Hobbyists, schools and small electronics workshops want to make circuit boards, engrave signs and labels, and cut small parts in wood, plastic and soft metal at an ordinary bench. They need a desktop three-axis CNC mill that takes G-code from a computer over USB. They clamp the work down, set the starting point by hand with the power off, and then let the job run, often for hours. It works indoors, among fine and sometimes conductive chips.

It is a middle-priced product, sold as a kit. Cost matters, but buyers will pay for a machine that feels solid. The maker is a small machine-kit workshop building 1,500 a year. It can't pay for casting dies or moulds, and all assembly is by hand.

| Need | Target or limit |
|---|---|
| Working area | at least 110 x 75 mm |
| Vertical travel | at least 30 mm |
| Work | up to 20 mm thick; on thin work the cutter reaches the table's surface |
| Cutters | 3.175 mm shank, 38 mm long |
| Cutting speed | at least 7,000 rpm |
| Side force at the cutter's tip | 30 N |
| Push along each axis | at least 100 N |
| Lost motion on reversing | at most 0.1 mm, at any push up to 100 N |
| Load on the table | 50 N downwards |
| Power off | the cutter stays at its height; moving an axis by hand takes at most 10 N at the fingers |
| Overall size | at most 320 mm each way, without cables |
| Mass | at most 9 kg |
| Supply | existing 24 V, 5 A adapter with a 5.5 x 2.5 mm plug |
| Surroundings | chips must not harm slides, bearings or electronics |

The designer's answer:

## What 30 N at the tip means

The cutter hangs well below whatever guides it, so its 30 N side force matters more as a moment than as a force. The 100 N push is a reserve for blunt cutters and sticky chips. The screws, their nuts and their bearings must carry it both ways. The 320 mm limit has to hold slides, motors and hand controls, so I add up each axis in a line.

## Who moves: table, bridge or tool

| Choice | Taken | Rejected, and why |
|---|---|---|
| Fore-and-aft motion | table moves under a fixed gantry | A moving gantry carries the head, the cross drive and two uprights of about 0.4 kg each |
| Guides | 12 mm rods in ball bushes | Profile rails need long milled seats; wheels in slots roll over chips |
| Drive | Tr8 screw, 2 mm lead | A belt lets the head fall; an 8 mm lead has an angle near 20°, beyond the friction angle, so it runs back |
| Cutter drive | collet holder on the motor's shaft | A belt-driven spindle has a thicker shaft but adds bearings, pulleys and a housing; a mains router can't use the adapter |
| Frame | flat plates and slotted profile | Die castings need dies that the maker can't pay for |

Each slide stops when a bush flange meets a plate:

- Table: 200 mm base − 80 mm table − 20 mm plates − 12 mm flanges = 88 mm.
- Carriage: 200 − 40 − 16 − 12 = 132 mm.
- Head: 100 − 50 − 12 = 38 mm.

Along the base, 200 mm of rail, 20 mm of end plates, 42 mm of motor with its screw heads and 19.5 mm of knob and gap make 281.5 mm. The cross axis adds up the same way.

The spindle's axis stands 93.5 mm in front of the gantry's rods. To bring it near the middle of the base, the uprights sweep back from their feet on the rails, and the beam hangs behind the rails' rear ends. At the ends of cross travel the head reaches past the uprights' inner faces, but it passes at least 7 mm in front of them. The carriage's bottom plate, lower down, clears their sloping edges by only about 1 mm.

## Rods that steady the tip

With the head down and the cutter 19 mm out, the tip is 106.5 mm below the cross screw. The gantry's rods are 67 mm apart, so the lower one takes 30/2 + 30 x 106.5/67 = 63 N. Over 200 mm, with ends free to tilt, a 12 mm steel rod bends 63 x 200³/(48 x 205,000 x 1,018) = 0.05 mm. An 8 mm rod would bend five times as much. The upper rod bends 0.026 mm the other way, so the tip, on its longer arm, moves 0.012 + 106.5 x 0.076/67 = 0.13 mm. The lift rods' share has to be worked out and the whole tested.

Each rod's end stands 2.5 mm deep in a bored seat, and one M5 screw holds it. The seats, rather than the screws' clearance holes, keep a pair parallel.

## Screws that hold, push and turn by hand

Each stepper's rotor shaft is itself the lead screw, so there is no coupling. The lead angle is 5.2°, and dry brass on steel has a friction angle near 12°, so the head stays up.

A spring presses a second, keyed nut against the opposite flanks. Wire of 1.6 mm, three coils and 5 mm of squeeze give about 58 N, nearly twice the cutting force. With friction at 0.2, a 100 N push needs (100 + 58) x 3.5 x 0.304 + 58 x 3.5 x 0.114 = 191 N mm. The drivers' current setting leaves about 250 N mm.

Thrust must not reach the motor's own light bearings. A sealed 625 bearing in the far plate takes it both ways, between a 2.5 mm lip and a circlip. A chosen shim lets the rotor float. On the table and cross axes the knob clamps the inner ring through a spacer; on the lift a lock nut does, because its knob sits on top of the motor.

With the current off, the preloaded nuts need about 85 N mm. At the rim of a 36 mm knob that is 4.7 N.

## A head open enough to build

Two 10 mm plates, 30 mm apart, carry four bushes and the 42 mm spindle motor. Before boring, a solid block would weigh about 0.95 kg, against 0.38 kg for the two plates. The motor is screwed to the lower plate, but only the upper plate's bore places it: a set screw lays the can on the back of that bore. The lower hole is clear all round, so the two don't fight.

## Pieces for 1,500 a year

| Pieces | Material | Process and what it asks |
|---|---|---|
| 12 plates, 10 mm (carriage sides 8 mm) | 6061-T6, red anodised | milled and bored; rod, bush and bearing seats in one set-up, inside corners larger than the cutter, seats masked |
| Rails, beam, web, table | 6063-T6, clear anodised | extruded and sawn; 20 mm cells, cores at tap size; all but the table have faced, tapped ends, and the rails are cross-drilled for the uprights' screws |
| 4 long and 2 lift rods | hardened shaft steel | cut, faced, tapped; needs a soft core |
| Posts, sleeves | 303 stainless | turned to equal lengths |
| Knobs | 6061-T6, black anodised | turned, knurled, reamed, cross-tapped |
| Backlash springs | spring steel | coiled |
| Control board's cover | 304 stainless sheet, 1 mm | laser-cut, deburred and bent once |
| Two circuit boards | FR4 | etched and soldered, then lacquered with sockets and plugs masked; the spindle motor's board once it is on the motor |

Motors, nuts, bushes, bearings, the ER11 holder and collet, feet, fasteners and strap clamps are bought. The table's four top slots take the clamps.

## Closing each slide on its own rods

1. Screw the motor to the rear plate; add rails, table rods, slot nuts and feet.
2. Slide on the table with its rear plate. Wind on the backlash nut and spring, then add the front table plate with the lead nut.
3. Press the bearing into the loose front plate, fit the plate, then the knob.
4. Build the lift on the top plate and the gantry on the right upright, in the same sequence.
5. Join lift and carriage; add the bottom plate, spindle and cutter.
6. Lower the gantry over the rails, square it and tighten; add the control board's cover, the board and the leads.

Each slide runs from end to end before its screws are tightened, so the bushes settle on the rods.

## Verdicts and weak spots

| Target | Verdict |
|---|---|
| Area, vertical travel | met: 132 x 88 mm, 38 mm |
| Work and reach | met: 38 mm clear under the carriage; set 19 mm out, the cutter reaches 3.5 mm below the table's top |
| Shank | met: 3.175 mm collet, filled at 19 mm out |
| 7,000 rpm | motor rated 8,000; speed in the cut, and the brushes' life in jobs that run for hours, to be tested |
| 30 N at the tip | to be tested: 30 x 72.5/12.3 = 177 MPa in the 5 mm motor shaft, reversed at every turn, so its fatigue life and the motor's bearings decide |
| 100 N push | 191 of 250 N mm; to be tested, with the knobs' grip |
| Lost motion | missed above 58 N, where the nut's play returns; below that the bearing's play remains, to be tested; a second nut locked at the same 85 N mm of drag must replace the sprung one; how it is locked, and on the cross axis reached between the beam and the carriage's web to be reset as it wears, has to be worked out |
| 50 N on the table | met: at the table's side edge one rod takes 50 x 130/110 = 59 N and bends about 0.05 mm; each bush is rated 410 N |
| Power off | height held: met, as the head's 11 N turns the screw with 11 x 2/6.28 = 3.5 N mm against 85 N mm of drag; hand force 4.7 N plus motor cogging, seals and, on the lift, the head's weight, to be tested |
| Size | met: 282 x 282 x 285 mm; with the guard, to be checked |
| Mass | estimated 7.4 kg without guard; to be weighed with it |
| Supply | voltage and plug met: the control board carries the matching socket, which opens downwards; current with all axes running to be tested |
| Chips | ball bushes and end bearings sealed, both boards lacquered; bare, the control board would catch chips on its plugs, so a bent sheet stands between it and the cutter and roofs it 21 mm deep, past its socket at 6 + 1.6 + 11 = 18.6 mm; dust that drifts in at the open back is to be tested; missed for the lead screws, which lie open, and the vented spindle motor; wipers on the nuts, whose flanged ends come within 1 mm of the end plates, and thin mesh over the motor's vents, which pass the top plate only 1 mm away, have to be worked out, and the heat of the motor and the control board tested |
| G-code over USB | missed so far: the control board has only its supply socket; USB socket, controller and drivers have to be designed in |
| Price | not costed; pieces and bought parts have to be priced at 1,500 a year |

The motor shaft is the weakest link, and a crash can bend it: 100 N at the tip makes 100 x 72.5/12.3 = 589 MPa. This stays open, and a spindle with a thicker shaft has to be worked out before release. A clear polycarbonate guard round the working area must catch a thrown chuck or cutter, and opening it must stop the spindle and the feeds; its thickness, and how it clears the moving table and leads within 320 mm, are to be worked out. The spindle motor has open vents and the control board is open at the back, so metal chips need frequent clearing. A jam at low spindle speed may not trip the adapter's current limit, and the motor would then heat until someone stopped it. So the control board must read the voltage that the turning motor makes in the gaps between current pulses. When that is missing for half a second, the board must cut the spindle's current and halt the feeds. This is still to be proved by a jam at the lowest speed. There are no limit switches: at the end of travel a slide meets its plate and the motor skips steps. The job would then run on out of place, so end switches, or drivers that sense the stall, must be added. A 20 mm block fits, but 19 mm of cutter can't cut right through it.

## Still open to chips and thrown cutters

The model that follows doesn't yet have the guard and its switch, the locked second nuts, the nuts' wipers, the mesh on the spindle motor, the spindle with a thicker shaft, the end switches or stall sensing, or the control board's circuit, with its USB socket, drivers and jam watch. All hold up its release, as does the jam test: the guard and the test protect people, the others mend missed targets and weak spots.

design.py (build123d, millimetres) builds the pieces and their assembly, and ends with product, the parts list, where each made piece names the folder of its shop programs. Its other words: bodies: what moves as one, the first standing still; joins: how the copies of a body hold; joints: a tree, each at 0 in the pose drawn; after: joints that move first; holds_by: the pair that keeps a setting, or hand, or load; stops: copies that meet at the end of a range; couples: gears, screws, belts and cables; cables: drawn only; order: each copy with the way it comes from, and how far; show: about six seconds of the product at work; comes_out: pulls right out; beside: lies by the product; carries: the load of its use; yearly: how many are made in a year; spec: the ratings, loads, sizes and flows of such a product; turn: leaves its place by turning; tolerances: datums, sizes and fits that matter, by piece. Part 1 of 2:

FILE: design.py
"""Desktop three-axis CNC mill. The table runs along x, the carriage along y, the head along z."""
import math

from build123d import *


# Stock and holes
PLATE, SIDE_PLATE = 10, 8
M3, M4, M5 = 3, 4, 5
M3_CLEAR, M4_CLEAR, M5_CLEAR = 3.4, 4.5, 5.5
M3_SINK, M3_SINK_DEPTH = 6, 3.5
END_THREAD, END_DRILL, M4_CORE, M5_CORE = 13, 17, 3.3, 4.2  # tapped ends of posts and profiles
EDGE = 0.5  # chamfer on turned ends

# 20-series slotted profile, slot 6
CELL, CELL_CORNER = 20, 1.5
SLOT_MOUTH, SLOT_LIP, SLOT_WIDE, SLOT_DEEP = 6.2, 1.8, 11, 6.1
SLOT_STEP, PROFILE_RIB = 0.5, 1.6
T_NUT_SIDE, T_NUT_BODY, T_NUT_BEVEL, T_NUT_NECK_W, T_NUT_NECK = 10, 3.5, 1.7, 5.8, 1.5  # sliding nut for slot 6

# Base
BASE_LENGTH, BASE_WIDTH, END_PLATE_HEIGHT = 200, 200, 48
FOOT_D, FOOT_TIP, FOOT_HEIGHT, FOOT_INSET = 19, 16.5, 17, 10
FOOT_HOLE, FOOT_SINK, FOOT_SEAT, FOOT_WASHER = 4.3, 9, 3.4, 10.6
RAIL_Y, RAIL_Z, RAIL_TOP = (BASE_WIDTH - CELL) / 2, FOOT_HEIGHT + CELL, FOOT_HEIGHT + 2 * CELL

# Table
TABLE_X, TABLE_TOP, TABLE_WIDTH, TABLE_CELLS = -58, 62.5, 150, 4
TABLE_AXIS_Z, TABLE_RODS, TABLE_SCREW_PITCH = 29, 110, 37
TABLE_PLATE_HEIGHT = 50
TABLE_HALF, TABLE_SLOT_Z = TABLE_CELLS * CELL / 2, TABLE_TOP - CELL / 2

# Gantry; the upright's sizes run forward from the lead screw and up from the floor
GANTRY_X, GANTRY_Z, GANTRY_RODS, BEAM_OFFSET = -189, 165.5, 67, -32
UPRIGHT_FRONT, UPRIGHT_BACK, UPRIGHT_TOE, UPRIGHT_HEEL = 25, -42, 80, -10
UPRIGHT_TOP, FRONT_KNEE, BACK_KNEE, TOE_HEIGHT, HEEL_HEIGHT = 209, 117, 108, 59, 56
UPRIGHT_CORNER, SMALL_CORNER = 9, 1.5
UPRIGHT_BOLTS_AT, UPRIGHT_BOLT_PITCH = 36, 30

# Carriage; WEB_OFFSET and LIFT_OFFSET run forward from the gantry's lead screw
CARRIAGE_Y, WEB_HEIGHT, WEB_OFFSET, LIFT_OFFSET, SIDE_SCREW_PITCH = -5, 100, 21, 50, 25
CAP_BACK, CAP_STEP, CAP_FRONT, CAP_WIDTH, CAP_CORNER, INSIDE_CORNER = -61, -13, 21.5, 74, 5, 4.5
LIFT_RODS = 60
SIDE_GAP = 0.2  # top and bottom plate seat on the web and the rods, clear of the sides
CARRIAGE_HALF, LIFT_X = CELL + SIDE_PLATE, GANTRY_X + LIFT_OFFSET

# Head; its sizes run forward from the lift screw
HEAD_Z, SPINDLE_OFFSET, NOSE_R, SHOULDER, SHOULDER_CORNER = 136.5, 43.5, 28.5, 51, 7
POST_D, POST_LENGTH, POST_SPAN, SLEEVE_OFFSET = 11, 30, 74, 23
HEAD_HEIGHT = POST_LENGTH + 2 * PLATE

# Knob
KNOB_D, KNOB_SKIRT, KNOB_HEIGHT, KNURL_WIDTH, KNOB_EDGE, KNOB_GAP, KNOB_SCREW_Z = 36, 35, 18, 9, 1, 1.5, 10.5
KNOB_BORE_DEPTH, KNOB_GRIP = 14.5, 13

# LMK12 square-flanged ball bush on a 12 mm h6 shaft
ROD_D, BUSH_D, BUSH_LENGTH, BUSH_FLANGE, BUSH_FLANGE_D, BUSH_FLANGE_T = 12, 21, 30, 32, 42, 6
BUSH_CIRCLE, BUSH_SINK, BUSH_SINK_DEPTH, WIPER_D, WIPER_T, WIPER_LIP = 32, 7.5, 4.1, 20, 1.2, 0.4
ROD_SEAT, ROD_SINK, ROD_THREAD, ROD_DRILL = 12.02, 2.5, 15, 19  # the rods' ends stand in bored seats, which keep each pair parallel
LONG_ROD, LIFT_ROD = BASE_LENGTH + 2 * ROD_SINK, WEB_HEIGHT + 2 * ROD_SINK

# NEMA 17 stepper whose shaft is a Tr8 x 2 screw
MOTOR_SIDE, MOTOR_LENGTH, MOTOR_HOLES, MOTOR_THREAD, PILOT_D, PILOT_HEIGHT = 42.3, 40, 31, 4.5, 22, 2
FRONT_CAP, REAR_CAP, CAP_CHAMFER, STATOR_CHAMFER, SOCKET_W, SOCKET_H, SOCKET_OUT = 8, 9, 4, 6.5, 16, 7, 4
STATOR_SIDE, LAMINATION, SEAM = 42, 1, 0.05  # two sheets are drawn as one
SCREW_D, SCREW_ROOT, LEAD, JOURNAL, JOURNAL_FLAT = 8, 6, 2, 5, 2
LONG_SPAN, LIFT_SPAN = BASE_LENGTH + 2 * PLATE, WEB_HEIGHT + 2 * PLATE  # from the motor's face to the outside of the far plate
LONG_SCREW, LIFT_SCREW, LIFT_END_THREAD = LONG_SPAN + KNOB_GAP + KNOB_GRIP, LIFT_SPAN + 5, 6

# A 625-2RS bearing, sealed against chips, in the far plate takes each screw's thrust both ways. Its outer ring is pressed in between a lip and a circlip;
# its inner ring lies between the screw's shoulder and a spacer, which the knob (on the lift, a nut) holds against it.
BEARING_D, BEARING_SEAT, BEARING_WIDTH, BEARING_RING, BEARING_SHOULDER, BEARING_LIP = 16, 15.985, 5, 8.5, 12, 2.5  # the seat is the middle of 16 N6
CIRCLIP_GROOVE, CIRCLIP_SLOT, CIRCLIP_T, CIRCLIP_BACK, CIRCLIP_LUG, CIRCLIP_GAP, CIRCLIP_HOLE = 16.8, 1.1, 1, 2, 3.8, 4.2, 1.7  # DIN 472 16 x 1
SPACER_D, SPACER_BORE, SPACER_LENGTH, LOCK_NUT_FLATS, LOCK_NUT_T = 8, 5.1, BEARING_LIP + KNOB_GAP, 8, 2.5
SHIM = 0.5  # picked so that the rotor floats 0.3 off its front seat, on its wave washer, and takes no feed force
BEARING_DEPTH = BEARING_LIP + BEARING_WIDTH
LONG_THREAD, LIFT_THREAD = LONG_SPAN - BEARING_DEPTH - SHIM, LIFT_SPAN - BEARING_DEPTH - SHIM

# Tr8 flanged nut, with a keyed second nut and a spring against backlash
NUT_FLANGE, NUT_FLANGE_T, NUT_D, NUT_SPIGOT, NUT_CIRCLE, NUT_HOLE = 22, 3.5, 10.2, 1.5, 16, 3.5
NUT_BARREL, KEY_WIDTH, KEY_LENGTH, COLLAR_D, COLLAR_T, BACKLASH_BARREL = 15, 3, 10, 15, 3, 4  # the key enters 2 before the spring is touched
SPRING_D, SPRING_WIRE, SPRING_FITTED, SPRING_FREE, SPRING_COILS = 14, 1.6, 12, 17, 3  # 58 N of preload, twice the cutting force

# 775 spindle motor
CAN_D, CAN_LENGTH, CAN_WALL, CAN_FACE, SPINDLE_HOLES = 42, 66, 1.5, 4, 29
BOSS_D, BOSS_HEIGHT, SHAFT_D, SHAFT_OUT, REAR_BOSS_D, REAR_BOSS_HEIGHT, SHAFT_TAIL = 17.5, 4.5, 5, 17, 10, 4, 7
WINDOW_W, WINDOW_H, WINDOW_Z, VENT_W, VENT_H, VENT_Z, VENT_ANGLE = 18.5, 8, 48.5, 6, 14, 25, 15
DENT_LENGTH, DENT_DEPTH, DENT_ANGLE = 9, 1, 7
BOSS_HOLE, CAN_PLAY = 20, 0.4
TAB_SPAN, TAB_W, TAB_T, TAB_HEIGHT = 34, 4, 0.5, 8

# ER11 chuck; heights run up from the nut's face
CHUCK_DROP, HOLDER_D, HOLDER_TOP, HOLDER_STEP, HOLDER_FLATS, FLATS_Z, FLATS_HEIGHT = 53.5, 16, 47.5, 24, 14, 32, 8
CHUCK_THREAD, CHUCK_PITCH, THREAD_TOP, NECK_D = 14, 0.75, 20, 13.4
CHUCK_NUT_D, CHUCK_NUT_FLATS, CHUCK_NUT_HEIGHT = 19, 17, 12
COLLET_D, COLLET_HEAD, COLLET_LENGTH, COLLET_TAPER, COLLET_FACE, COLLET_NOSE, HOLDER_MOUTH = 11, 11.5, 18, 8, 8, 2.6, 3.5
HOLDER_HOLLOW, CHUCK_SCREW_Z, CHUCK_SCREW = 30, 41, 5  # the holder slides onto the shaft up to its end, and two set screws hold it
SHANK, CUTTER_LENGTH, CUTTER_OUT, CUTTER_POINT = 3.175, 38, 11, 7
CUTTER_WORKING = 19  # set out so far for work on the table, it still fills the collet and reaches 3.5 below the table's top

# Boards
PCB, PCB_HOLE = 1.6, 3.2
BOARD_W, BOARD_H, BOARD_STEP, BOARD_CORNER, BOARD_EARS, BOARD_EAR_Y = 120, 88, 9, 3, 94, 39.5
BOARD_SCREWS, STANDOFF, STANDOFF_D = 108, 5, 10
COVER_W, COVER_H, COVER_TOP, COVER_ROOF, COVER_T, COVER_BEND = 124, 106, 46.5, 21, 1, 1  # its roof ends level with the table motor
MOTOR_PLUGS, SPINDLE_PLUG, PLUG_HEIGHT = [(x, 19) for x in (-28, -3.5, 21)], (35, -15), 7
ROUND_BOARD_HOLE, TAB_SLOT_W, TAB_SLOT_T = 6, 4.6, 1
JACK_X, JACK_FRONT, JACK_LENGTH, JACK_W, JACK_H, JACK_BLOCK, JACK_AXIS = 8, 13.7, 14.5, 9, 11, 3.5, 6.5
JACK_MOUTH, JACK_DEEP, JACK_PIN, BARREL_D = 6.4, 9.5, 2.45, 5.5  # 5.5 x 2.5 DC socket and plug
JACK_TABS, JACK_SLOT = [(0, 0, 90), (6, 0, 90), (3, 4.7, 0)], 3
SUPPLY_JACK = Pos(10, -30, 0) * Rot(0, 0, -90)  # the adapter's socket on the control board opens downwards
PLUG_D, PLUG_LENGTH, PLUG_OUTLET = 8, 9, 11
FILM_X, FILM_W, FILM_L, FILM_H, FILM_PITCH = -12.5, 9, 18, 15, 15

# P-clips, smaller than what they hold, take the pull of the two moving leads off their plugs
LEAD_D, ONE_LEAD, TWO_LEADS, CLIP_W, CLIP_T, CLIP_HOLE, CLIP_LEG, CLIP_TAIL = 3.3, 3, 5, 10, 1.2, 4.4, 8, 5
TOP_CLIP, BEAM_CLIP_Y, HEAD_CLIP_X, CLIP_THREAD, CLIP_DRILL, WASHER_D, WASHER_BORE, WASHER_T = (-39, -13), 88, 31, 7, 10, 9, 4.3, 0.8

# Four strap clamps for the table's slots, for work up to 20 thick, lie beside the machine
STRAP_L, STRAP_W, STRAP_T, STRAP_NOSE, STRAP_SLOT, HEEL_X, HEEL_SCREW = 50, 16, 4, 2.5, 20, 19, 25
CLAMP_BOLT, HAMMER_T, THUMB_D, THUMB_T, THUMB_HUB, THUMB_HEIGHT = 35, 3, 20, 5, 10, 11.5
CLAMPS_AT, CLAMP_PITCH = (-140, 135), 55

LOW, HIGH = (Align.CENTER, Align.CENTER, Align.MIN), (Align.CENTER, Align.CENTER, Align.MAX)
BUSH_BOLTS = PolarLocations(BUSH_CIRCLE / 2, 4, 45).local_locations
NUT_BOLTS = PolarLocations(NUT_CIRCLE / 2, 4).local_locations
MOTOR_BOLTS = GridLocations(MOTOR_HOLES, MOTOR_HOLES, 2, 2).local_locations
RAIL_BOLTS = [(y, RAIL_Z + z - TABLE_AXIS_Z) for y in (-RAIL_Y, RAIL_Y) for z in (-CELL / 2, CELL / 2)]
TABLE_BOLTS = [((k - 1.5) * TABLE_SCREW_PITCH, TABLE_SLOT_Z - TABLE_AXIS_Z) for k in range(4)]
UPRIGHT_BOLTS = [(UPRIGHT_BOLTS_AT + k * UPRIGHT_BOLT_PITCH, RAIL_Z + z) for k in (-1, 0, 1) for z in (-CELL / 2, CELL / 2)]
SIDE_BOLTS = [(WEB_OFFSET, (k - 1.5) * SIDE_SCREW_PITCH) for k in range(4)]
BOARD_BOLTS = [(x, y) for x in (-BOARD_SCREWS / 2, BOARD_SCREWS / 2) for y in (-CELL / 2, CELL / 2)]


def pair(x, span, y=0):
    return [(x, y - span / 2), (x, y + span / 2)]


TABLE_ROD_AXES = [(-TABLE_RODS / 2, 0), (TABLE_RODS / 2, 0)]
GANTRY_BOLTS = pair(0, GANTRY_RODS, GANTRY_Z) + pair(BEAM_OFFSET, CELL, GANTRY_Z)
CAP_BOLTS = pair(0, LIFT_RODS) + pair(WEB_OFFSET - LIFT_OFFSET, CELL)
POSTS, SLEEVES = pair(SPINDLE_OFFSET, POST_SPAN), pair(SLEEVE_OFFSET, POST_SPAN)
HEAD_CLIP = Plane((HEAD_CLIP_X, (LIFT_RODS + BUSH_FLANGE) / 2, PLATE / 2), x_dir=(0, 0, -1), z_dir=(0, 1, 0))


# Features that several pieces share; each works on the part being built
def holes(points, d):
    with Locations(*points):
        Hole(d / 2)


def bush_seats(axes):
    holes(axes, BUSH_D)
    holes([Location(axis) * bolt for axis in axes for bolt in BUSH_BOLTS], M4)


def nut_seat():
    holes([(0, 0)], NUT_D + 0.2)
    holes(NUT_BOLTS, M3)


def motor_seat(y=0):
    holes([(0, y)], PILOT_D + 0.1)
    with Locations(*[Pos(0, y, PLATE) * bolt for bolt in MOTOR_BOLTS]):
        CounterBoreHole(M3_CLEAR / 2, M3_SINK / 2, M3_SINK_DEPTH)


def rod_seats(axes):
    with Locations(*[(x, y, PLATE) for x, y in axes]):
        Cylinder(ROD_SEAT / 2, ROD_SINK, align=HIGH, mode=Mode.SUBTRACT)


def bearing_seat(y=0):
    with Locations((0, y, PLATE)):
        CounterBoreHole(BEARING_SHOULDER / 2, BEARING_SEAT / 2, PLATE - BEARING_LIP)
    with Locations((0, y, BEARING_DEPTH)):
        Cylinder(CIRCLIP_GROOVE / 2, CIRCLIP_SLOT, align=LOW, mode=Mode.SUBTRACT)


def blind_hole(d, depth, drill, drill_depth):
    """A cutter for a hole that runs down from z = 0 and ends in the drill's point."""
    tip = drill_depth + drill / 2 / math.tan(math.radians(59))
    return turned((0, 0), (d / 2, 0), (d / 2, -depth), (drill / 2, -depth), (drill / 2, -drill_depth), (0, -tip))


def turned(*profile):
    with BuildPart(mode=Mode.PRIVATE) as body:
        with BuildSketch(Plane.XZ):
            with BuildLine():
                Polyline(*dict.fromkeys(profile), close=True)
            make_face()
        revolve(axis=Axis.Z)
    return body.part


def ends(length):
    return Pos(0, 0, length), Rot(180, 0, 0)


# Slotted profiles
def cores(cells):
    return [((k - (cells - 1) / 2) * CELL, 0) for k in range(cells)]


def profile_section(cells):
    face, floor, rib = CELL / 2, CELL / 2 - SLOT_DEEP, PROFILE_RIB / math.sqrt(2)
    mouth, wide = SLOT_MOUTH / 2, SLOT_WIDE / 2
    slot = [(mouth + SLOT_STEP, face), (mouth + SLOT_STEP, face - SLOT_STEP), (mouth, face - SLOT_STEP), (mouth, face - SLOT_LIP),
            (wide, face - SLOT_LIP), (wide, wide + rib), (floor - rib, floor)]
    slot += [(-x, y) for x, y in reversed(slot)]
    void = [(face - wide - SLOT_LIP, face - SLOT_LIP), (face - wide - SLOT_LIP, wide + SLOT_LIP - rib), (SLOT_DEEP, floor - rib)]
    void += [(x, -y) for x, y in reversed(void)]
    void += [(-x, y) for x, y in reversed(void)]
    centres = cores(cells)
    with BuildSketch(mode=Mode.PRIVATE) as section:
        RectangleRounded(cells * CELL, CELL, CELL_CORNER)
        with Locations(*[Location(c, turn) for c in centres for turn in (0, 180)], Location(centres[0], 90), Location(centres[-1], -90)):
            Polygon(*reversed(slot), align=None, mode=Mode.SUBTRACT)
        with Locations(*cores(cells - 1)):
            Polygon(*reversed(void), align=None, mode=Mode.SUBTRACT)
        with Locations(*centres):
            Circle(M5_CORE / 2, mode=Mode.SUBTRACT)
    return section.sketch


def tapped_profile(length):
    with BuildPart() as profile:
        extrude(profile_section(2), length, dir=(0, 0, 1))
        with Locations(*ends(length)), Locations(*cores(2)):
            Cylinder(M5 / 2, END_THREAD, align=HIGH, mode=Mode.SUBTRACT)
    return profile.part


RAIL_CROSS_HOLES = [(z - RAIL_Z, BASE_LENGTH + GANTRY_X + x) for x, z in UPRIGHT_BOLTS]


def make_rail():
    with BuildPart() as rail:
        add(tapped_profile(BASE_LENGTH))
        holes([Plane.XZ.location * Location(p) for p in RAIL_CROSS_HOLES], M5_CLEAR)  # room for the tips of the uprights' screws
    return rail.part


def make_beam():
    return tapped_profile(BASE_WIDTH)


def make_web():
    return tapped_profile(WEB_HEIGHT)


def make_table():
    with BuildPart() as table:
        extrude(profile_section(TABLE_CELLS), TABLE_WIDTH, dir=(0, 0, 1))
    return table.part


# Plates: each lies on z = 0 with its counterbores up
def end_plate():
    with BuildPart() as plate:
        with BuildSketch(), Locations((0, RAIL_TOP - TABLE_AXIS_Z - END_PLATE_HEIGHT / 2)):
            Rectangle(BASE_WIDTH, END_PLATE_HEIGHT)
        extrude(amount=PLATE)
        holes(RAIL_BOLTS + TABLE_ROD_AXES, M5_CLEAR)
        rod_seats(TABLE_ROD_AXES)
    return plate.part


def make_front_plate():
    with BuildPart() as plate:
        add(end_plate())
        bearing_seat()
    return plate.part


def make_rear_plate():
    with BuildPart() as plate:
        add(end_plate())
        motor_seat()
    return plate.part


def make_table_plate():
    with BuildPart() as plate:
        with BuildSketch(), Locations((0, TABLE_TOP - TABLE_AXIS_Z - TABLE_PLATE_HEIGHT / 2)):
            Rectangle(TABLE_WIDTH, TABLE_PLATE_HEIGHT)
        extrude(amount=PLATE)
        holes(TABLE_BOLTS, M5_CLEAR)
        bush_seats(TABLE_ROD_AXES)
        nut_seat()
    return plate.part


def upright():
    with BuildPart() as plate:
        with BuildSketch() as outline:
            Polygon((UPRIGHT_HEEL, FOOT_HEIGHT), (UPRIGHT_TOE, FOOT_HEIGHT), (UPRIGHT_TOE, TOE_HEIGHT), (UPRIGHT_FRONT, FRONT_KNEE),
                    (UPRIGHT_FRONT, UPRIGHT_TOP), (UPRIGHT_BACK, UPRIGHT_TOP), (UPRIGHT_BACK, BACK_KNEE), (UPRIGHT_HEEL, HEEL_HEIGHT), align=None)
            fillet([v for v in outline.vertices() if v.X > UPRIGHT_FRONT or v.Y > RAIL_Z], UPRIGHT_CORNER)
        extrude(amount=PLATE)
        holes(UPRIGHT_BOLTS + GANTRY_BOLTS, M5_CLEAR)
        rod_seats(GANTRY_BOLTS[:2])
    return plate.part


def make_left_upright():
    with BuildPart() as plate:
        add(upright().mirror(Plane.YZ))
        bearing_seat(GANTRY_Z)
    return plate.part


def make_right_upright():
    with BuildPart() as plate:
        add(upright())
        motor_seat(GANTRY_Z)
    return plate.part


def make_carriage_side():
    with BuildPart() as plate:
        with BuildSketch(), Locations((-BUSH_FLANGE / 2, 0)):
            Rectangle(BUSH_FLANGE / 2 + WEB_OFFSET + CELL / 2, WEB_HEIGHT - 2 * SIDE_GAP, align=(Align.MIN, Align.CENTER))
        extrude(amount=SIDE_PLATE)
        holes(SIDE_BOLTS, M5_CLEAR)
        bush_seats(pair(0, GANTRY_RODS))
        nut_seat()
    return plate.part


def carriage_cap():
    with BuildPart() as plate:
        with BuildSketch() as outline:
            with Locations((CAP_STEP, 0)):
                Rectangle(CAP_STEP - CAP_BACK, 2 * CARRIAGE_HALF, align=(Align.MAX, Align.CENTER))
                Rectangle(CAP_FRONT - CAP_STEP, CAP_WIDTH, align=(Align.MIN, Align.CENTER))
            fillet(outline.vertices().group_by(Axis.X)[1].sort_by(Axis.Y)[1:3], INSIDE_CORNER)
            fillet([v for v in outline.vertices() if v.X < 0 and abs(v.Y) > CAP_WIDTH / 2 - 1], SMALL_CORNER)
            fillet(outline.vertices().group_by(Axis.X)[0], SMALL_CORNER)
            fillet(outline.vertices().group_by(Axis.X)[-1], CAP_CORNER)
        extrude(amount=PLATE)
        holes(CAP_BOLTS, M5_CLEAR)
        rod_seats(CAP_BOLTS[:2])
    return plate.part


def make_top_plate():
    with BuildPart() as plate:
        add(carriage_cap())
        motor_seat()
        holes([TOP_CLIP], M4)
    return plate.part


def make_bottom_plate():
    with BuildPart() as plate:
        add(carriage_cap())
        bearing_seat()
    return plate.part

def spindle_plate():
    with BuildPart() as plate:
        with BuildSketch() as outline:
            with Locations((SHOULDER, 0)):
                Rectangle(SHOULDER + BUSH_FLANGE / 2, LIFT_RODS + BUSH_FLANGE, align=(Align.MAX, Align.CENTER))
            fillet(outline.vertices().group_by(Axis.X)[-1], SHOULDER_CORNER)
            fillet(outline.vertices().group_by(Axis.X)[0], SMALL_CORNER)
            with Locations((SPINDLE_OFFSET, 0)):
                Circle(NOSE_R)
            fillet([v for v in outline.vertices() if 1 < abs(v.Y) < NOSE_R], INSIDE_CORNER)
        extrude(amount=PLATE)
        bush_seats(pair(0, LIFT_RODS))
        holes(POSTS, M5_CLEAR)
    return plate.part


def make_upper_spindle_plate():
    with BuildPart() as plate:
        add(spindle_plate())
        holes([(SPINDLE_OFFSET + CAN_PLAY / 2, 0)], CAN_D + CAN_PLAY)  # the set screw lays the can on the back of this bore, which alone places it
        holes([(0, 0)], NUT_D + 0.2)
        holes(SLEEVES, M5)
        with Locations(Plane.YZ.offset(SPINDLE_OFFSET).location * Pos(0, PLATE / 2)):
            Cylinder(M5 / 2, NOSE_R, align=LOW, mode=Mode.SUBTRACT)  # tapped for the set screw on the can
        with Locations(HEAD_CLIP):
            add(blind_hole(M4, CLIP_THREAD, M4_CORE, CLIP_DRILL), mode=Mode.SUBTRACT)
    return plate.part


def make_lower_spindle_plate():
    with BuildPart() as plate:
        add(spindle_plate())
        holes([(SPINDLE_OFFSET, 0)], BOSS_HOLE)  # clears the 775 motor's boss, and lets the chuck pass
        holes(pair(SPINDLE_OFFSET, SPINDLE_HOLES), M4_CLEAR)
        holes(SLEEVES, M5_CLEAR)
        nut_seat()
    return plate.part


# Turned pieces
def round_bar(d, length):
    with BuildPart() as bar:
        Cylinder(d / 2, length, align=LOW)
        chamfer(bar.edges().filter_by(GeomType.CIRCLE), EDGE)
    return bar.part

def guide_rod(length):
    with BuildPart() as rod:
        add(round_bar(ROD_D, length))
        with Locations(*ends(length)):
            add(blind_hole(M5, ROD_THREAD, M5_CORE, ROD_DRILL), mode=Mode.SUBTRACT)
    return rod.part


def make_long_rod():
    return guide_rod(LONG_ROD)


def make_lift_rod():
    return guide_rod(LIFT_ROD)


def make_post():
    with BuildPart() as post:
        add(round_bar(POST_D, POST_LENGTH))
        Hole(M5_CORE / 2)
        with Locations(*ends(POST_LENGTH)):
            Cylinder(M5 / 2, END_THREAD, align=HIGH, mode=Mode.SUBTRACT)
    return post.part


def make_sleeve():
    with BuildPart() as sleeve:
        add(round_bar(POST_D, POST_LENGTH))
        Hole(M5_CLEAR / 2)
    return sleeve.part


KNOB_SCREWS = [Rot(0, 0, turn) * Pos(0, 0, KNOB_SCREW_Z) * Rot(0, 90, 0) for turn in (0, 90)]


def make_knob():
    with BuildPart() as knob:
        Cylinder(KNOB_SKIRT / 2, KNOB_HEIGHT, align=LOW)
        with Locations((0, 0, KNOB_HEIGHT)):
            Cylinder(KNOB_D / 2, KNURL_WIDTH, align=HIGH)  # diamond knurl
        fillet(knob.edges().group_by(Axis.Z)[-1], KNOB_EDGE)
        chamfer(knob.edges().group_by(Axis.Z)[0], EDGE)
        add(blind_hole(JOURNAL, KNOB_BORE_DEPTH, JOURNAL, KNOB_BORE_DEPTH), rotation=(180, 0, 0), mode=Mode.SUBTRACT)
        with Locations(*KNOB_SCREWS):
            Cylinder(M4 / 2, KNOB_D, align=LOW, mode=Mode.SUBTRACT)
    return knob.part


def ring(outside, bore, height):
    with BuildPart() as tube:
        Cylinder(outside / 2, height, align=LOW)
        Hole(bore / 2)
    return tube.part


def make_backlash_spring():
    return ring(SPRING_D, SPRING_D - 2 * SPRING_WIRE, SPRING_FITTED)


# Boards
def make_control_board():
    with BuildPart() as board:
        with BuildSketch() as outline:
            Rectangle(BOARD_W, BOARD_H)
            with Locations((-BOARD_W / 2, BOARD_H / 2), (BOARD_W / 2, BOARD_H / 2)):
                Rectangle(2 * BOARD_STEP, 2 * BOARD_STEP, mode=Mode.SUBTRACT)
            fillet(outline.vertices(), BOARD_CORNER)
            with Locations(*[SUPPLY_JACK * Location((x, y), turn) for x, y, turn in JACK_TABS]):
                SlotOverall(JACK_SLOT, TAB_SLOT_T, mode=Mode.SUBTRACT)
        extrude(amount=PCB)
        holes(BOARD_BOLTS + [(x, BOARD_EAR_Y) for x in (-BOARD_EARS / 2, BOARD_EARS / 2)], PCB_HOLE)
    return board.part


def make_board_cover():  # a sheet behind the board, bent once to roof it against chips
    with BuildPart() as cover:
        with Locations((0, COVER_TOP, 0)):
            Box(COVER_W, COVER_H, COVER_ROOF, align=(Align.CENTER, Align.MAX, Align.MIN))
        with Locations((0, COVER_TOP - COVER_T, COVER_T)):
            Box(COVER_W, COVER_H, COVER_ROOF, align=(Align.CENTER, Align.MAX, Align.MIN), mode=Mode.SUBTRACT)
        fillet(cover.edges().filter_by(Axis.X).group_by(Axis.Z)[1].sort_by(Axis.Y)[-1], COVER_BEND)
        fillet(cover.edges().filter_by(Axis.X).group_by(Axis.Z)[0].sort_by(Axis.Y)[-1], COVER_BEND + COVER_T)
        holes(BOARD_BOLTS, M3_CLEAR)
    return cover.part


def make_spindle_board():
    with BuildPart() as board:
        with BuildSketch():
            Circle(CAN_D / 2)
            Circle(ROUND_BOARD_HOLE / 2, mode=Mode.SUBTRACT)
            with Locations(*pair(0, TAB_SPAN)):
                SlotOverall(TAB_SLOT_W, TAB_SLOT_T, mode=Mode.SUBTRACT)
            with Locations(*[Location((JACK_X + x, y), turn) for x, y, turn in JACK_TABS]):
                SlotOverall(JACK_SLOT, TAB_SLOT_T, mode=Mode.SUBTRACT)
        extrude(amount=PCB)
    return board.part


# Bought parts
def hex_socket(key, top, depth):
    with BuildPart(mode=Mode.PRIVATE) as socket:
        with BuildSketch(Plane.XY.offset(top)):
            RegularPolygon(key / 2, 6, major_radius=False)
        extrude(amount=-depth)
    return socket.part


def make_cap_screw(d, length):  # ISO 4762
    head, key = {M3: (5.5, 2.5), M4: (7, 3), M5: (8.5, 4)}[d]
    with BuildPart() as screw:
        Cylinder(head / 2, d, align=LOW)
        Cylinder(d / 2, length, align=HIGH)
        chamfer(screw.edges().group_by(Axis.Z)[-1] + screw.edges().group_by(Axis.Z)[0], d / 10)
        add(hex_socket(key, d, 0.55 * d), mode=Mode.SUBTRACT)
    return screw.part


def make_button_screw(length):  # ISO 7380, M3
    with BuildPart() as screw:
        add(turned((0, -length), (M3 / 2, -length), (M3 / 2, 0), (2.85, 0), (2.85, 0.4), (2.2, 1.2), (1.3, 1.65), (0, 1.65)))
        add(hex_socket(2, 1.65, 1.1), mode=Mode.SUBTRACT)
    return screw.part


def make_set_screw(d, length):  # ISO 4026
    with BuildPart() as screw:
        Cylinder(d / 2, length, align=HIGH)
        chamfer(screw.edges().group_by(Axis.Z)[0], 0.12 * d)
        add(hex_socket(d / 2, 0, d / 2), mode=Mode.SUBTRACT)
    return screw.part


def make_t_nut(d):
    with BuildPart() as nut:
        Box(T_NUT_SIDE, T_NUT_SIDE, T_NUT_BODY, align=HIGH)
        chamfer(nut.edges().filter_by(Axis.X).group_by(Axis.Z)[0], T_NUT_BEVEL)
        Box(T_NUT_SIDE, T_NUT_NECK_W, T_NUT_NECK, align=LOW)
        Hole(d / 2)
    return nut.part


def make_lock_nut():  # ISO 4035, M5
    with BuildPart() as nut:
        with BuildSketch():
            RegularPolygon(LOCK_NUT_FLATS / 2, 6, major_radius=False)
        extrude(amount=LOCK_NUT_T)
        Hole(M5 / 2)
    return nut.part


def make_circlip():
    outer, lug = CIRCLIP_GROOVE / 2, CIRCLIP_HOLE + 1.5
    with BuildPart() as clip:
        with BuildSketch():
            Circle(outer)
            with Locations((0, -0.2 * CIRCLIP_BACK)):
                Circle(outer - 0.8 * CIRCLIP_BACK, mode=Mode.SUBTRACT)
            Rectangle(CIRCLIP_GAP, outer, align=(Align.CENTER, Align.MAX), mode=Mode.SUBTRACT)
            with PolarLocations(outer - CIRCLIP_LUG + lug / 2, 2, -125, 70, endpoint=True):
                Circle(lug / 2)
                Circle(CIRCLIP_HOLE / 2, mode=Mode.SUBTRACT)
        extrude(amount=CIRCLIP_T)
    return clip.part


def clip_loop(bore):
    return Pos(-CLIP_LEG - bore / 2, 0, CLIP_T + bore / 2)


def make_cable_clip(bore):
    loop = clip_loop(bore).position
    with BuildPart() as clip:
        with BuildSketch(Plane.XZ), Locations((loop.X, 0)):
            Rectangle(CLIP_TAIL - loop.X, 2 * CLIP_T, align=(Align.MIN, Align.MIN))  # both legs, drawn shut as one
            with Locations((0, loop.Z)):
                Circle(bore / 2 + CLIP_T)
                Circle(bore / 2, mode=Mode.SUBTRACT)
        extrude(amount=CLIP_W / 2, both=True)
        Hole(CLIP_HOLE / 2)
    return clip.part


def make_clamp_strap():
    with BuildPart() as strap:
        Box(STRAP_L, STRAP_W, STRAP_T, align=LOW)
        chamfer(strap.edges().group_by(Axis.X)[0].sort_by(Axis.Z)[-1], STRAP_NOSE)
        with BuildSketch():
            SlotOverall(STRAP_SLOT, M5_CLEAR)
        extrude(amount=STRAP_T, mode=Mode.SUBTRACT)
        holes([(HEEL_X, 0)], M5)
    return strap.part


def make_clamp_bolt():  # its hammer head drops into a slot 6 from above and turns under the lips
    with BuildPart() as bolt:
        Box(T_NUT_NECK_W, T_NUT_SIDE, HAMMER_T, align=LOW)
        chamfer(bolt.edges().filter_by(Axis.X).group_by(Axis.Z)[0], T_NUT_BEVEL)
        Cylinder(M5 / 2, HAMMER_T + CLAMP_BOLT, align=LOW)
    return bolt.part


def make_clamp_nut():  # DIN 467, M5
    with BuildPart() as nut:
        Cylinder(THUMB_HUB / 2, THUMB_HEIGHT, align=LOW)
        with Locations((0, 0, THUMB_HEIGHT)):
            Cylinder(THUMB_D / 2, THUMB_T, align=HIGH)
        Hole(M5 / 2)
    return nut.part


def make_foot():
    with BuildPart() as foot:
        Cone(FOOT_TIP / 2, FOOT_D / 2, FOOT_HEIGHT, align=HIGH)
        fillet(foot.edges().group_by(Axis.Z)[0], SMALL_CORNER)
        Hole(FOOT_HOLE / 2)
        with Locations((0, 0, -FOOT_SEAT)):
            Cylinder(FOOT_SINK / 2, FOOT_HEIGHT, align=HIGH, mode=Mode.SUBTRACT)
            add(make_foot_washer(), mode=Mode.SUBTRACT)
    return foot.part


def make_foot_washer():
    return ring(FOOT_WASHER, FOOT_HOLE, 1)


def make_bush():
    with BuildPart() as bush:
        with BuildSketch():
            Rectangle(BUSH_FLANGE, BUSH_FLANGE)
            Circle(BUSH_FLANGE_D / 2, mode=Mode.INTERSECT)
        extrude(amount=BUSH_FLANGE_T)
        Cylinder(BUSH_D / 2, BUSH_LENGTH - BUSH_FLANGE_T, align=HIGH)
        chamfer(bush.edges().group_by(Axis.Z)[0], EDGE)
        add(make_wiper(), mode=Mode.SUBTRACT)
        with Locations((0, 0, BUSH_FLANGE_T)):
            CounterBoreHole(ROD_D / 2 + 0.02, WIPER_D / 2 - WIPER_LIP, WIPER_LIP)
            with Locations(*BUSH_BOLTS):
                CounterBoreHole(M4_CLEAR / 2, BUSH_SINK / 2, BUSH_SINK_DEPTH)
    return bush.part


def make_wiper():
    with BuildPart() as wiper, Locations((0, 0, BUSH_FLANGE_T - WIPER_LIP - WIPER_T)):
        add(ring(WIPER_D, ROD_D + 0.04, WIPER_T))
    return wiper.part


def make_lead_nut():
    with BuildPart() as nut:
        Cylinder(NUT_FLANGE / 2, NUT_FLANGE_T, align=LOW)
        with Locations((0, 0, -NUT_BARREL)):
            Cylinder(NUT_D / 2, NUT_BARREL + NUT_FLANGE_T + NUT_SPIGOT, align=LOW)
            Box(KEY_WIDTH, NUT_FLANGE, KEY_LENGTH, align=LOW, mode=Mode.SUBTRACT)
        Hole(SCREW_D / 2 + 0.05)
        holes(NUT_BOLTS, NUT_HOLE)
    return nut.part


def make_backlash_nut():
    with BuildPart() as nut:
        Cylinder(NUT_D / 2, BACKLASH_BARREL + KEY_LENGTH, align=LOW)
        Box(KEY_WIDTH - 0.1, NUT_FLANGE, BACKLASH_BARREL + KEY_LENGTH, align=LOW, mode=Mode.INTERSECT)
        Cylinder(NUT_D / 2, BACKLASH_BARREL, align=LOW)
        Cylinder(COLLAR_D / 2, COLLAR_T, align=HIGH)
        Hole(SCREW_D / 2 + 0.05)
    return nut.part


def make_stepper():
    caps = [(0, FRONT_CAP, MOTOR_SIDE, CAP_CHAMFER), (REAR_CAP - MOTOR_LENGTH, REAR_CAP, MOTOR_SIDE, CAP_CHAMFER)]
    sheets = [(-z - SEAM, LAMINATION - 2 * SEAM, STATOR_SIDE, STATOR_CHAMFER) for z in range(FRONT_CAP, MOTOR_LENGTH - REAR_CAP, LAMINATION)]
    with BuildPart() as motor:
        for top, height, side, corner in [(0, MOTOR_LENGTH, STATOR_SIDE - 2 * SEAM, STATOR_CHAMFER), *caps, *sheets]:
            with BuildSketch(Plane.XY.offset(top)) as outline:
                Rectangle(side, side)
                chamfer(outline.vertices(), corner)
            extrude(amount=-height)
        Cylinder(PILOT_D / 2, PILOT_HEIGHT, align=LOW)
        with Locations((0, 0, PILOT_HEIGHT)):
            CounterBoreHole(JOURNAL / 2 + 0.05, SCREW_D / 2 + 0.05, PILOT_HEIGHT + FRONT_CAP + 0.1)
        with Locations(*MOTOR_BOLTS):
            Cylinder(M3 / 2, MOTOR_THREAD, align=HIGH, mode=Mode.SUBTRACT)
        with Locations((-(MOTOR_SIDE + SOCKET_OUT) / 2, 0, REAR_CAP / 2 - MOTOR_LENGTH)):
            Box(SOCKET_OUT, SOCKET_W, SOCKET_H)  # socket for the four leads
    return motor.part


def make_case_screws():
    with BuildPart() as heads:
        with Locations(*[Pos(0, 0, -MOTOR_LENGTH) * bolt for bolt in MOTOR_BOLTS]):
            add(turned((0, 0), (2.8, 0), (2.8, -0.9), (1.7, -1.9), (0, -2)))
            with Locations((0, 0, -2), Location((0, 0, -2), 90)):
                Box(3, 0.7, 2.4, mode=Mode.SUBTRACT)
    return heads.part


def lead_screw(tail, thread_end, tip, knob):
    """The rotor's shaft, from tail to tip, with two flats for the set screws of the knob at that place."""
    crest, root = SCREW_D / 2, SCREW_ROOT / 2
    turns = [z + dz * LEAD for z in range(2 * LEAD, int(thread_end) - LEAD, LEAD) for dz in (0, 0.1, 0.35, 0.45)]
    thread = zip([crest, root, root, crest] * len(turns), turns)  # the Tr8 x 2 helix is drawn as rings
    with BuildPart() as screw:
        add(turned((0, -FRONT_CAP), (crest, -FRONT_CAP), *thread, (crest, thread_end), (0, thread_end)))
        with Locations((0, 0, tail)):
            add(round_bar(JOURNAL - 0.01, tip - tail))
        with Locations(*[knob * place * Pos(0, 0, JOURNAL_FLAT) for place in KNOB_SCREWS]):
            Box(2 * M4, JOURNAL, 1, align=LOW, mode=Mode.SUBTRACT)
    return screw.part


FAR_KNOB, REAR_KNOB = Pos(0, 0, LONG_SCREW - KNOB_GRIP), Pos(0, 0, -MOTOR_LENGTH - KNOB_GAP) * Rot(180, 0, 0)


def make_long_screw():
    return lead_screw(-MOTOR_LENGTH, LONG_THREAD, LONG_SCREW, FAR_KNOB)


def make_lift_screw():
    return lead_screw(-MOTOR_LENGTH - KNOB_GAP - KNOB_GRIP, LIFT_THREAD, LIFT_SCREW, REAR_KNOB)


def make_spindle_motor():
    radial = Rot(0, 0, 90) * Rot(90, 0, 0) * Pos(0, 0, CAN_D / 2 - 8)
    vents = [Rot(0, 0, side + turn) * Pos(0, 0, VENT_Z) * radial for side in (-90, 90) for turn in (-VENT_ANGLE, VENT_ANGLE)]
    with BuildPart() as can:
        Cylinder(CAN_D / 2, CAN_LENGTH, align=LOW)
        fillet(can.edges().group_by(Axis.Z)[0], CAN_WALL)
        with Locations((0, 0, CAN_FACE)):
            Cylinder(CAN_D / 2 - CAN_WALL, CAN_LENGTH - 2 * CAN_FACE, align=LOW, mode=Mode.SUBTRACT)
        with Locations((0, 0, CAN_LENGTH)):
            Cylinder(CAN_D / 2 - CAN_WALL, 1, align=HIGH, mode=Mode.SUBTRACT)  # the end plate lies inside the staked rim
            with PolarLocations(CAN_D / 2, 12, 15):
                Box(2 * CAN_WALL + 1, 3, 2.5, align=HIGH, mode=Mode.SUBTRACT)
        with BuildSketch(*[Rot(0, 0, turn) * Pos(0, 0, WINDOW_Z) * radial for turn in range(0, 360, 90)]):
            RectangleRounded(WINDOW_W, WINDOW_H, 2)
        with BuildSketch(*vents):
            RectangleRounded(VENT_W, VENT_H, 1)
        extrude(amount=10, mode=Mode.SUBTRACT)
        with Locations(*[vent * Pos(0, 1 - VENT_H / 2, 8 - DENT_DEPTH) * Rot(-DENT_ANGLE, 0, 0) for vent in vents]):
            Box(VENT_W - 2, DENT_LENGTH, 2, align=(Align.CENTER, Align.MAX, Align.MIN), mode=Mode.SUBTRACT)  # pressed in to place the magnets
        Cylinder(BOSS_D / 2, BOSS_HEIGHT, align=HIGH)
        with Locations((0, 0, CAN_LENGTH - 1)):
            Cylinder(REAR_BOSS_D / 2, REAR_BOSS_HEIGHT + 1, align=LOW)
            with Locations(*pair(0, TAB_SPAN)):
                Box(TAB_W, TAB_T, TAB_HEIGHT + 1, align=LOW)
        Hole(SHAFT_D / 2 + 0.02)
        with Locations(*pair(0, SPINDLE_HOLES)):
            Cylinder(M4 / 2, CAN_FACE, align=LOW, mode=Mode.SUBTRACT)
    return can.part


def make_spindle_rotor():
    with BuildPart() as rotor:
        with Locations((0, 0, -SHAFT_OUT)):
            add(round_bar(SHAFT_D - 0.01, SHAFT_OUT + CAN_LENGTH + REAR_BOSS_HEIGHT + SHAFT_TAIL))
        with Locations((0, 0, CAN_LENGTH / 2)):
            Cylinder(CAN_D / 2 - 5, CAN_LENGTH - 4 * CAN_FACE)  # armature and fan
    return rotor.part


COLLET_TAIL = COLLET_D / 2 - (COLLET_LENGTH - HOLDER_MOUTH) * math.tan(math.radians(COLLET_TAPER))
CHUCK_SCREWS = [Rot(0, 0, turn) * Pos(0, 0, CHUCK_SCREW_Z) * Rot(0, 90, 0) for turn in (90, 180)]


def make_collet_holder():
    shaft_end, bore = CHUCK_DROP - SHAFT_OUT, SHAFT_D / 2
    with BuildPart() as holder:
        add(turned((COLLET_D / 2, HOLDER_MOUTH), (CHUCK_THREAD / 2, HOLDER_MOUTH), (CHUCK_THREAD / 2, THREAD_TOP), (NECK_D / 2, THREAD_TOP),
                   (NECK_D / 2, HOLDER_STEP), (HOLDER_D / 2, HOLDER_STEP + 1), (HOLDER_D / 2, HOLDER_TOP), (bore + EDGE, HOLDER_TOP),
                   (bore, HOLDER_TOP - EDGE), (bore, shaft_end), (0, shaft_end), (0, HOLDER_HOLLOW), (COLLET_TAIL, HOLDER_HOLLOW), (COLLET_TAIL, COLLET_LENGTH)))
        with Locations((0, 0, FLATS_Z)), PolarLocations(HOLDER_FLATS / 2 + 1, 2):
            Box(2, HOLDER_D, FLATS_HEIGHT, mode=Mode.SUBTRACT)
        with Locations(*CHUCK_SCREWS):
            Cylinder(M3 / 2, HOLDER_D, align=LOW, mode=Mode.SUBTRACT)
    return holder.part

def make_collet():  # without the groove by which the nut pulls it out
    bore = SHANK / 2 - 0.01  # the nut draws the jaws onto the shank
    with BuildPart() as collet:
        add(turned((bore, 0), (COLLET_FACE / 2, 0), (COLLET_HEAD / 2, COLLET_NOSE), (COLLET_D / 2, HOLDER_MOUTH),
                   (COLLET_TAIL, COLLET_LENGTH), (bore, COLLET_LENGTH)))
        for z, turn in ((-3, 0), (3, 60)):  # slit from both ends in turn
            with Locations((0, 0, z)), PolarLocations(COLLET_D / 3, 3, turn):
                Box(COLLET_D / 2, 0.3, COLLET_LENGTH, align=LOW, mode=Mode.SUBTRACT)
    return collet.part


def make_collet_nut():
    with BuildPart() as nut:
        add(turned((COLLET_FACE / 2, 0), (CHUCK_NUT_FLATS / 2 - 1, 0), (CHUCK_NUT_D / 2, 1), (CHUCK_NUT_D / 2, CHUCK_NUT_HEIGHT - EDGE),
                   (CHUCK_NUT_D / 2 - EDGE, CHUCK_NUT_HEIGHT), (CHUCK_THREAD / 2, CHUCK_NUT_HEIGHT), (CHUCK_THREAD / 2, COLLET_NOSE), (COLLET_HEAD / 2, COLLET_NOSE)))
        with PolarLocations(CHUCK_NUT_FLATS / 2 + 1, 6, 30):
            Box(2, CHUCK_NUT_D, CHUCK_NUT_HEIGHT / 2, align=LOW, mode=Mode.SUBTRACT)
    return nut.part


def make_cutter():
    with BuildPart() as cutter:
        add(turned((0, 0), (0.1, 0), (SHANK / 2, CUTTER_POINT), (SHANK / 2, CUTTER_LENGTH), (0, CUTTER_LENGTH)))
        with Locations((SHANK / 2, 0)):
            Box(SHANK, SHANK, CUTTER_POINT, align=LOW, mode=Mode.SUBTRACT)  # ground to the middle for its edge; no relief is drawn
    return cutter.part


def make_spindle_socket():  # without its three tabs
    mouth = Plane.YZ.offset(JACK_FRONT)
    with BuildPart() as socket:
        with BuildSketch(mouth):
            Rectangle(JACK_W, JACK_AXIS, align=(Align.CENTER, Align.MIN))
            with Locations((0, JACK_AXIS)):
                Circle(JACK_W / 2 - 0.2)
        extrude(amount=-JACK_LENGTH)
        with Locations((JACK_FRONT - JACK_BLOCK / 2, 0)):
            Box(JACK_BLOCK, JACK_W, JACK_H, align=LOW)
        with BuildSketch(mouth), Locations((0, JACK_AXIS)):
            Circle(JACK_MOUTH / 2)
            Circle(JACK_PIN / 2, mode=Mode.SUBTRACT)
        extrude(amount=-JACK_DEEP, mode=Mode.SUBTRACT)
    return socket.part


def make_spindle_plug():
    with BuildPart() as plug:
        Cylinder(PLUG_D / 2, PLUG_LENGTH, align=LOW)
        fillet(plug.edges().group_by(Axis.Z)[-1], SMALL_CORNER)
        with Locations(Pos(0, 0, PLUG_LENGTH / 2) * Rot(0, 90, 0)):
            Cone(PLUG_D / 2 - 1, 2, PLUG_OUTLET, align=LOW)
        with Locations((0, 0, -JACK_DEEP)):
            add(ring(BARREL_D, JACK_PIN, JACK_DEEP))
    return plug.part


def make_film_capacitor():  # without its two leads
    with BuildPart() as capacitor:
        Box(FILM_W, FILM_L, FILM_H, align=LOW)
        fillet(capacitor.edges().group_by(Axis.Z)[-1] + capacitor.edges().filter_by(Axis.Z), EDGE)
    return capacitor.part


# Places. A seat's z points out of the face that a screw, bush or nut bears on.
X, Y, Z = Vector(1, 0, 0), Vector(0, 1, 0), Vector(0, 0, 1)
FLIP, INWARD = Rot(180, 0, 0), Pos(0, 0, PLATE) * Rot(0, 180, 0)  # INWARD turns a plate's seats to the inside


def seat(origin, out, across):
    return Plane(origin, x_dir=across, z_dir=out).location


def above(plate, points, thickness=PLATE):
    return [plate * Pos(x, y, thickness) for x, y in points]


def below(plate, points):
    return [plate * Pos(x, y, 0) * FLIP for x, y in points]

front_plate, rear_plate = (seat((x, 0, TABLE_AXIS_Z), X, Y) for x in (0, -BASE_LENGTH - PLATE))
table_rear, table_front = (seat((TABLE_X + s * TABLE_HALF, 0, TABLE_AXIS_Z), s * X, s * Y) for s in (-1, 1))
left_upright, right_upright = (seat((GANTRY_X, y, 0), -Y, X) for y in (-BASE_WIDTH / 2, BASE_WIDTH / 2 + PLATE))
left_side, right_side = (seat((GANTRY_X, CARRIAGE_Y + s * CELL, GANTRY_Z), s * Y, X) for s in (-1, 1))
bottom_plate, top_plate = (seat((LIFT_X, CARRIAGE_Y, GANTRY_Z + s * (WEB_HEIGHT / 2 + PLATE)), -s * Z, X) for s in (-1, 1))
lower_plate, upper_plate = (Pos(LIFT_X, CARRIAGE_Y, HEAD_Z + z) for z in (0, PLATE + POST_LENGTH))
spindle = lower_plate * Pos(SPINDLE_OFFSET, 0, PLATE)
chuck = spindle * Pos(0, 0, -CHUCK_DROP) * Rot(0, 0, -20)
round_board = spindle * Pos(0, 0, CAN_LENGTH + REAR_BOSS_HEIGHT)
plug = round_board * seat((JACK_X + JACK_FRONT, 0, PCB + JACK_AXIS), X, Y)
board = seat((GANTRY_X + BEAM_OFFSET - CELL / 2 - COVER_T - STANDOFF, 0, GANTRY_Z), -X, -Y)

# Each list runs table, carriage, head
motors = [rear_plate * Rot(0, 0, 180), right_upright * Pos(0, GANTRY_Z), top_plate]
shafts = [motor * Rot(0, 0, turn) for motor, turn in zip(motors, (-110, 135, 100))]
knobs = [shaft * knob for shaft, knob in zip(shafts, (FAR_KNOB, FAR_KNOB, REAR_KNOB))]
nuts = [table_front * Pos(0, 0, PLATE), left_side * Pos(0, 0, SIDE_PLATE), lower_plate * FLIP]
springs = [nut * Pos(0, 0, -plate - SPRING_FITTED) for nut, plate in zip(nuts, (PLATE, SIDE_PLATE, PLATE))]
bushes = [*above(table_rear, TABLE_ROD_AXES), *above(table_front, TABLE_ROD_AXES),
          *above(left_side, pair(0, GANTRY_RODS), SIDE_PLATE), *above(right_side, pair(0, GANTRY_RODS), SIDE_PLATE),
          *below(lower_plate, pair(0, LIFT_RODS)), *above(upper_plate, pair(0, LIFT_RODS))]
bearings = [motor * Pos(0, 0, span - BEARING_DEPTH) for motor, span in zip(motors, (LONG_SPAN, LONG_SPAN, LIFT_SPAN))]
feet = [Pos(x, y, FOOT_HEIGHT) for x in (FOOT_INSET - BASE_LENGTH, -FOOT_INSET) for y in (-RAIL_Y, RAIL_Y)]
clips = [top_plate * Pos(*TOP_CLIP) * FLIP * Rot(0, 0, -90), seat((GANTRY_X + BEAM_OFFSET - CELL / 2, BEAM_CLIP_Y, GANTRY_Z + CELL / 2), -X, Y),
         upper_plate * HEAD_CLIP.location]
clamps = [Pos(*CLAMPS_AT) * place for place in GridLocations(CLAMP_PITCH, 0, 4, 1)]
upright_screws = above(left_upright, UPRIGHT_BOLTS) + below(right_upright, UPRIGHT_BOLTS)
table_screws = above(table_rear, TABLE_BOLTS) + above(table_front, TABLE_BOLTS)
side_screws = above(left_side, SIDE_BOLTS, SIDE_PLATE) + above(right_side, SIDE_BOLTS, SIDE_PLATE)

if __name__ == "__main__":
    rail, table_plate, side, long_rod, lift_rod = make_rail(), make_table_plate(), make_carriage_side(), make_long_rod(), make_lift_rod()
    post, sleeve, knob, spring = make_post(), make_sleeve(), make_knob(), make_backlash_spring()
    stepper, case_screws, long_screw = make_stepper(), make_case_screws(), make_long_screw()
    bush, wiper, lead_nut, backlash_nut, foot, washer = make_bush(), make_wiper(), make_lead_nut(), make_backlash_nut(), make_foot(), make_foot_washer()
    inner_ring, outer_ring = ring(BEARING_RING, JOURNAL, BEARING_WIDTH), ring(BEARING_D, BEARING_RING + 0.2, BEARING_WIDTH)
    standoff, button_screw, knob_screw = ring(STANDOFF_D, PCB_HOLE, STANDOFF), make_button_screw(10), make_set_screw(M4, 10)
    circlip, shim, spacer = make_circlip(), ring(SPACER_D, SPACER_BORE, SHIM), ring(SPACER_D, SPACER_BORE, SPACER_LENGTH)
    clip, clip_washer, chuck_screw = make_cable_clip(TWO_LEADS), ring(WASHER_D, WASHER_BORE, WASHER_T), make_set_screw(M3, CHUCK_SCREW)
    strap, clamp_bolt, clamp_nut, heel_screw = make_clamp_strap(), make_clamp_bolt(), make_clamp_nut(), make_cap_screw(M5, HEEL_SCREW)
    m5x12, m5x14, m5x20, m5x25, m5x50 = (make_cap_screw(M5, length) for length in (12, 14, 20, 25, 50))
    m3x10, m3x12, m4x8, m4x14 = make_cap_screw(M3, 10), make_cap_screw(M3, 12), make_cap_screw(M4, 8), make_cap_screw(M4, 14)
    m3_nut, m4_nut, m5_nut = (make_t_nut(d) for d in (M3, M4, M5))
    assembly = Compound(children=[
        *[seat((-BASE_LENGTH, y, RAIL_Z), X, Z) * rail for y in (-RAIL_Y, RAIL_Y)],  # Rail
        front_plate * INWARD * make_front_plate(),  # Front plate-1
        rear_plate * make_rear_plate(),  # Rear plate-1
        left_upright * INWARD * make_left_upright(),  # Left upright-1
        right_upright * make_right_upright(),  # Right upright-1
        seat((GANTRY_X + BEAM_OFFSET, -BASE_WIDTH / 2, GANTRY_Z), Y, Z) * make_beam(),  # Beam-1
        *[at * Pos(0, 0, -ROD_SINK) * long_rod for at in above(rear_plate, TABLE_ROD_AXES) + above(right_upright, GANTRY_BOLTS[:2])],  # Long rod
        seat((TABLE_X, -TABLE_WIDTH / 2, TABLE_SLOT_Z), Y, X) * make_table(),  # Table-1
        *[at * table_plate for at in (table_rear, table_front)],  # Table plate
        seat((GANTRY_X + WEB_OFFSET, CARRIAGE_Y, GANTRY_Z - WEB_HEIGHT / 2), Z, Y) * make_web(),  # Web-1
        *[at * side for at in (left_side, right_side)],  # Carriage side
        bottom_plate * make_bottom_plate(),  # Bottom plate-1
        top_plate * make_top_plate(),  # Top plate-1
        *[at * Pos(0, 0, -ROD_SINK) * lift_rod for at in above(bottom_plate, CAP_BOLTS[:2])],  # Lift rod
        lower_plate * make_lower_spindle_plate(),  # Lower spindle plate-1
        upper_plate * make_upper_spindle_plate(),  # Upper spindle plate-1
        *[at * post for at in above(lower_plate, POSTS)],  # Post
        *[at * sleeve for at in above(lower_plate, SLEEVES)],  # Sleeve
        *[at * knob for at in knobs],  # Knob
        *[at * spring for at in springs],  # Backlash spring
        board * make_control_board(),  # Control board-1
        board * Pos(0, 0, -STANDOFF - COVER_T) * make_board_cover(),  # Board cover-1
        round_board * make_spindle_board(),  # Spindle board-1
        *[at * stepper for at in motors[:2]],  # Axis motor
        *[at * case_screws for at in motors[:2]],  # Axis motor case screws
        *[at * long_screw for at in shafts[:2]],  # Lead screw
        motors[2] * stepper,  # Lift motor-1
        motors[2] * case_screws,  # Lift motor case screws-1
        shafts[2] * make_lift_screw(),  # Lift lead screw-1
        *[at * lead_nut for at in nuts],  # Lead nut
        *[at * backlash_nut for at in springs],  # Backlash nut
        *[at * bush for at in bushes],  # Ball bush
        *[at * wiper for at in bushes],  # Bush wiper
        *[at * outer_ring for at in bearings],  # Bearing outer ring
        *[at * inner_ring for at in bearings],  # Bearing inner ring
        *[at * Pos(0, 0, -CIRCLIP_T) * circlip for at in bearings],  # Bearing circlip
        *[at * Pos(0, 0, -SHIM) * shim for at in bearings],  # Bearing shim
        *[at * Pos(0, 0, BEARING_WIDTH) * spacer for at in bearings],  # Bearing spacer
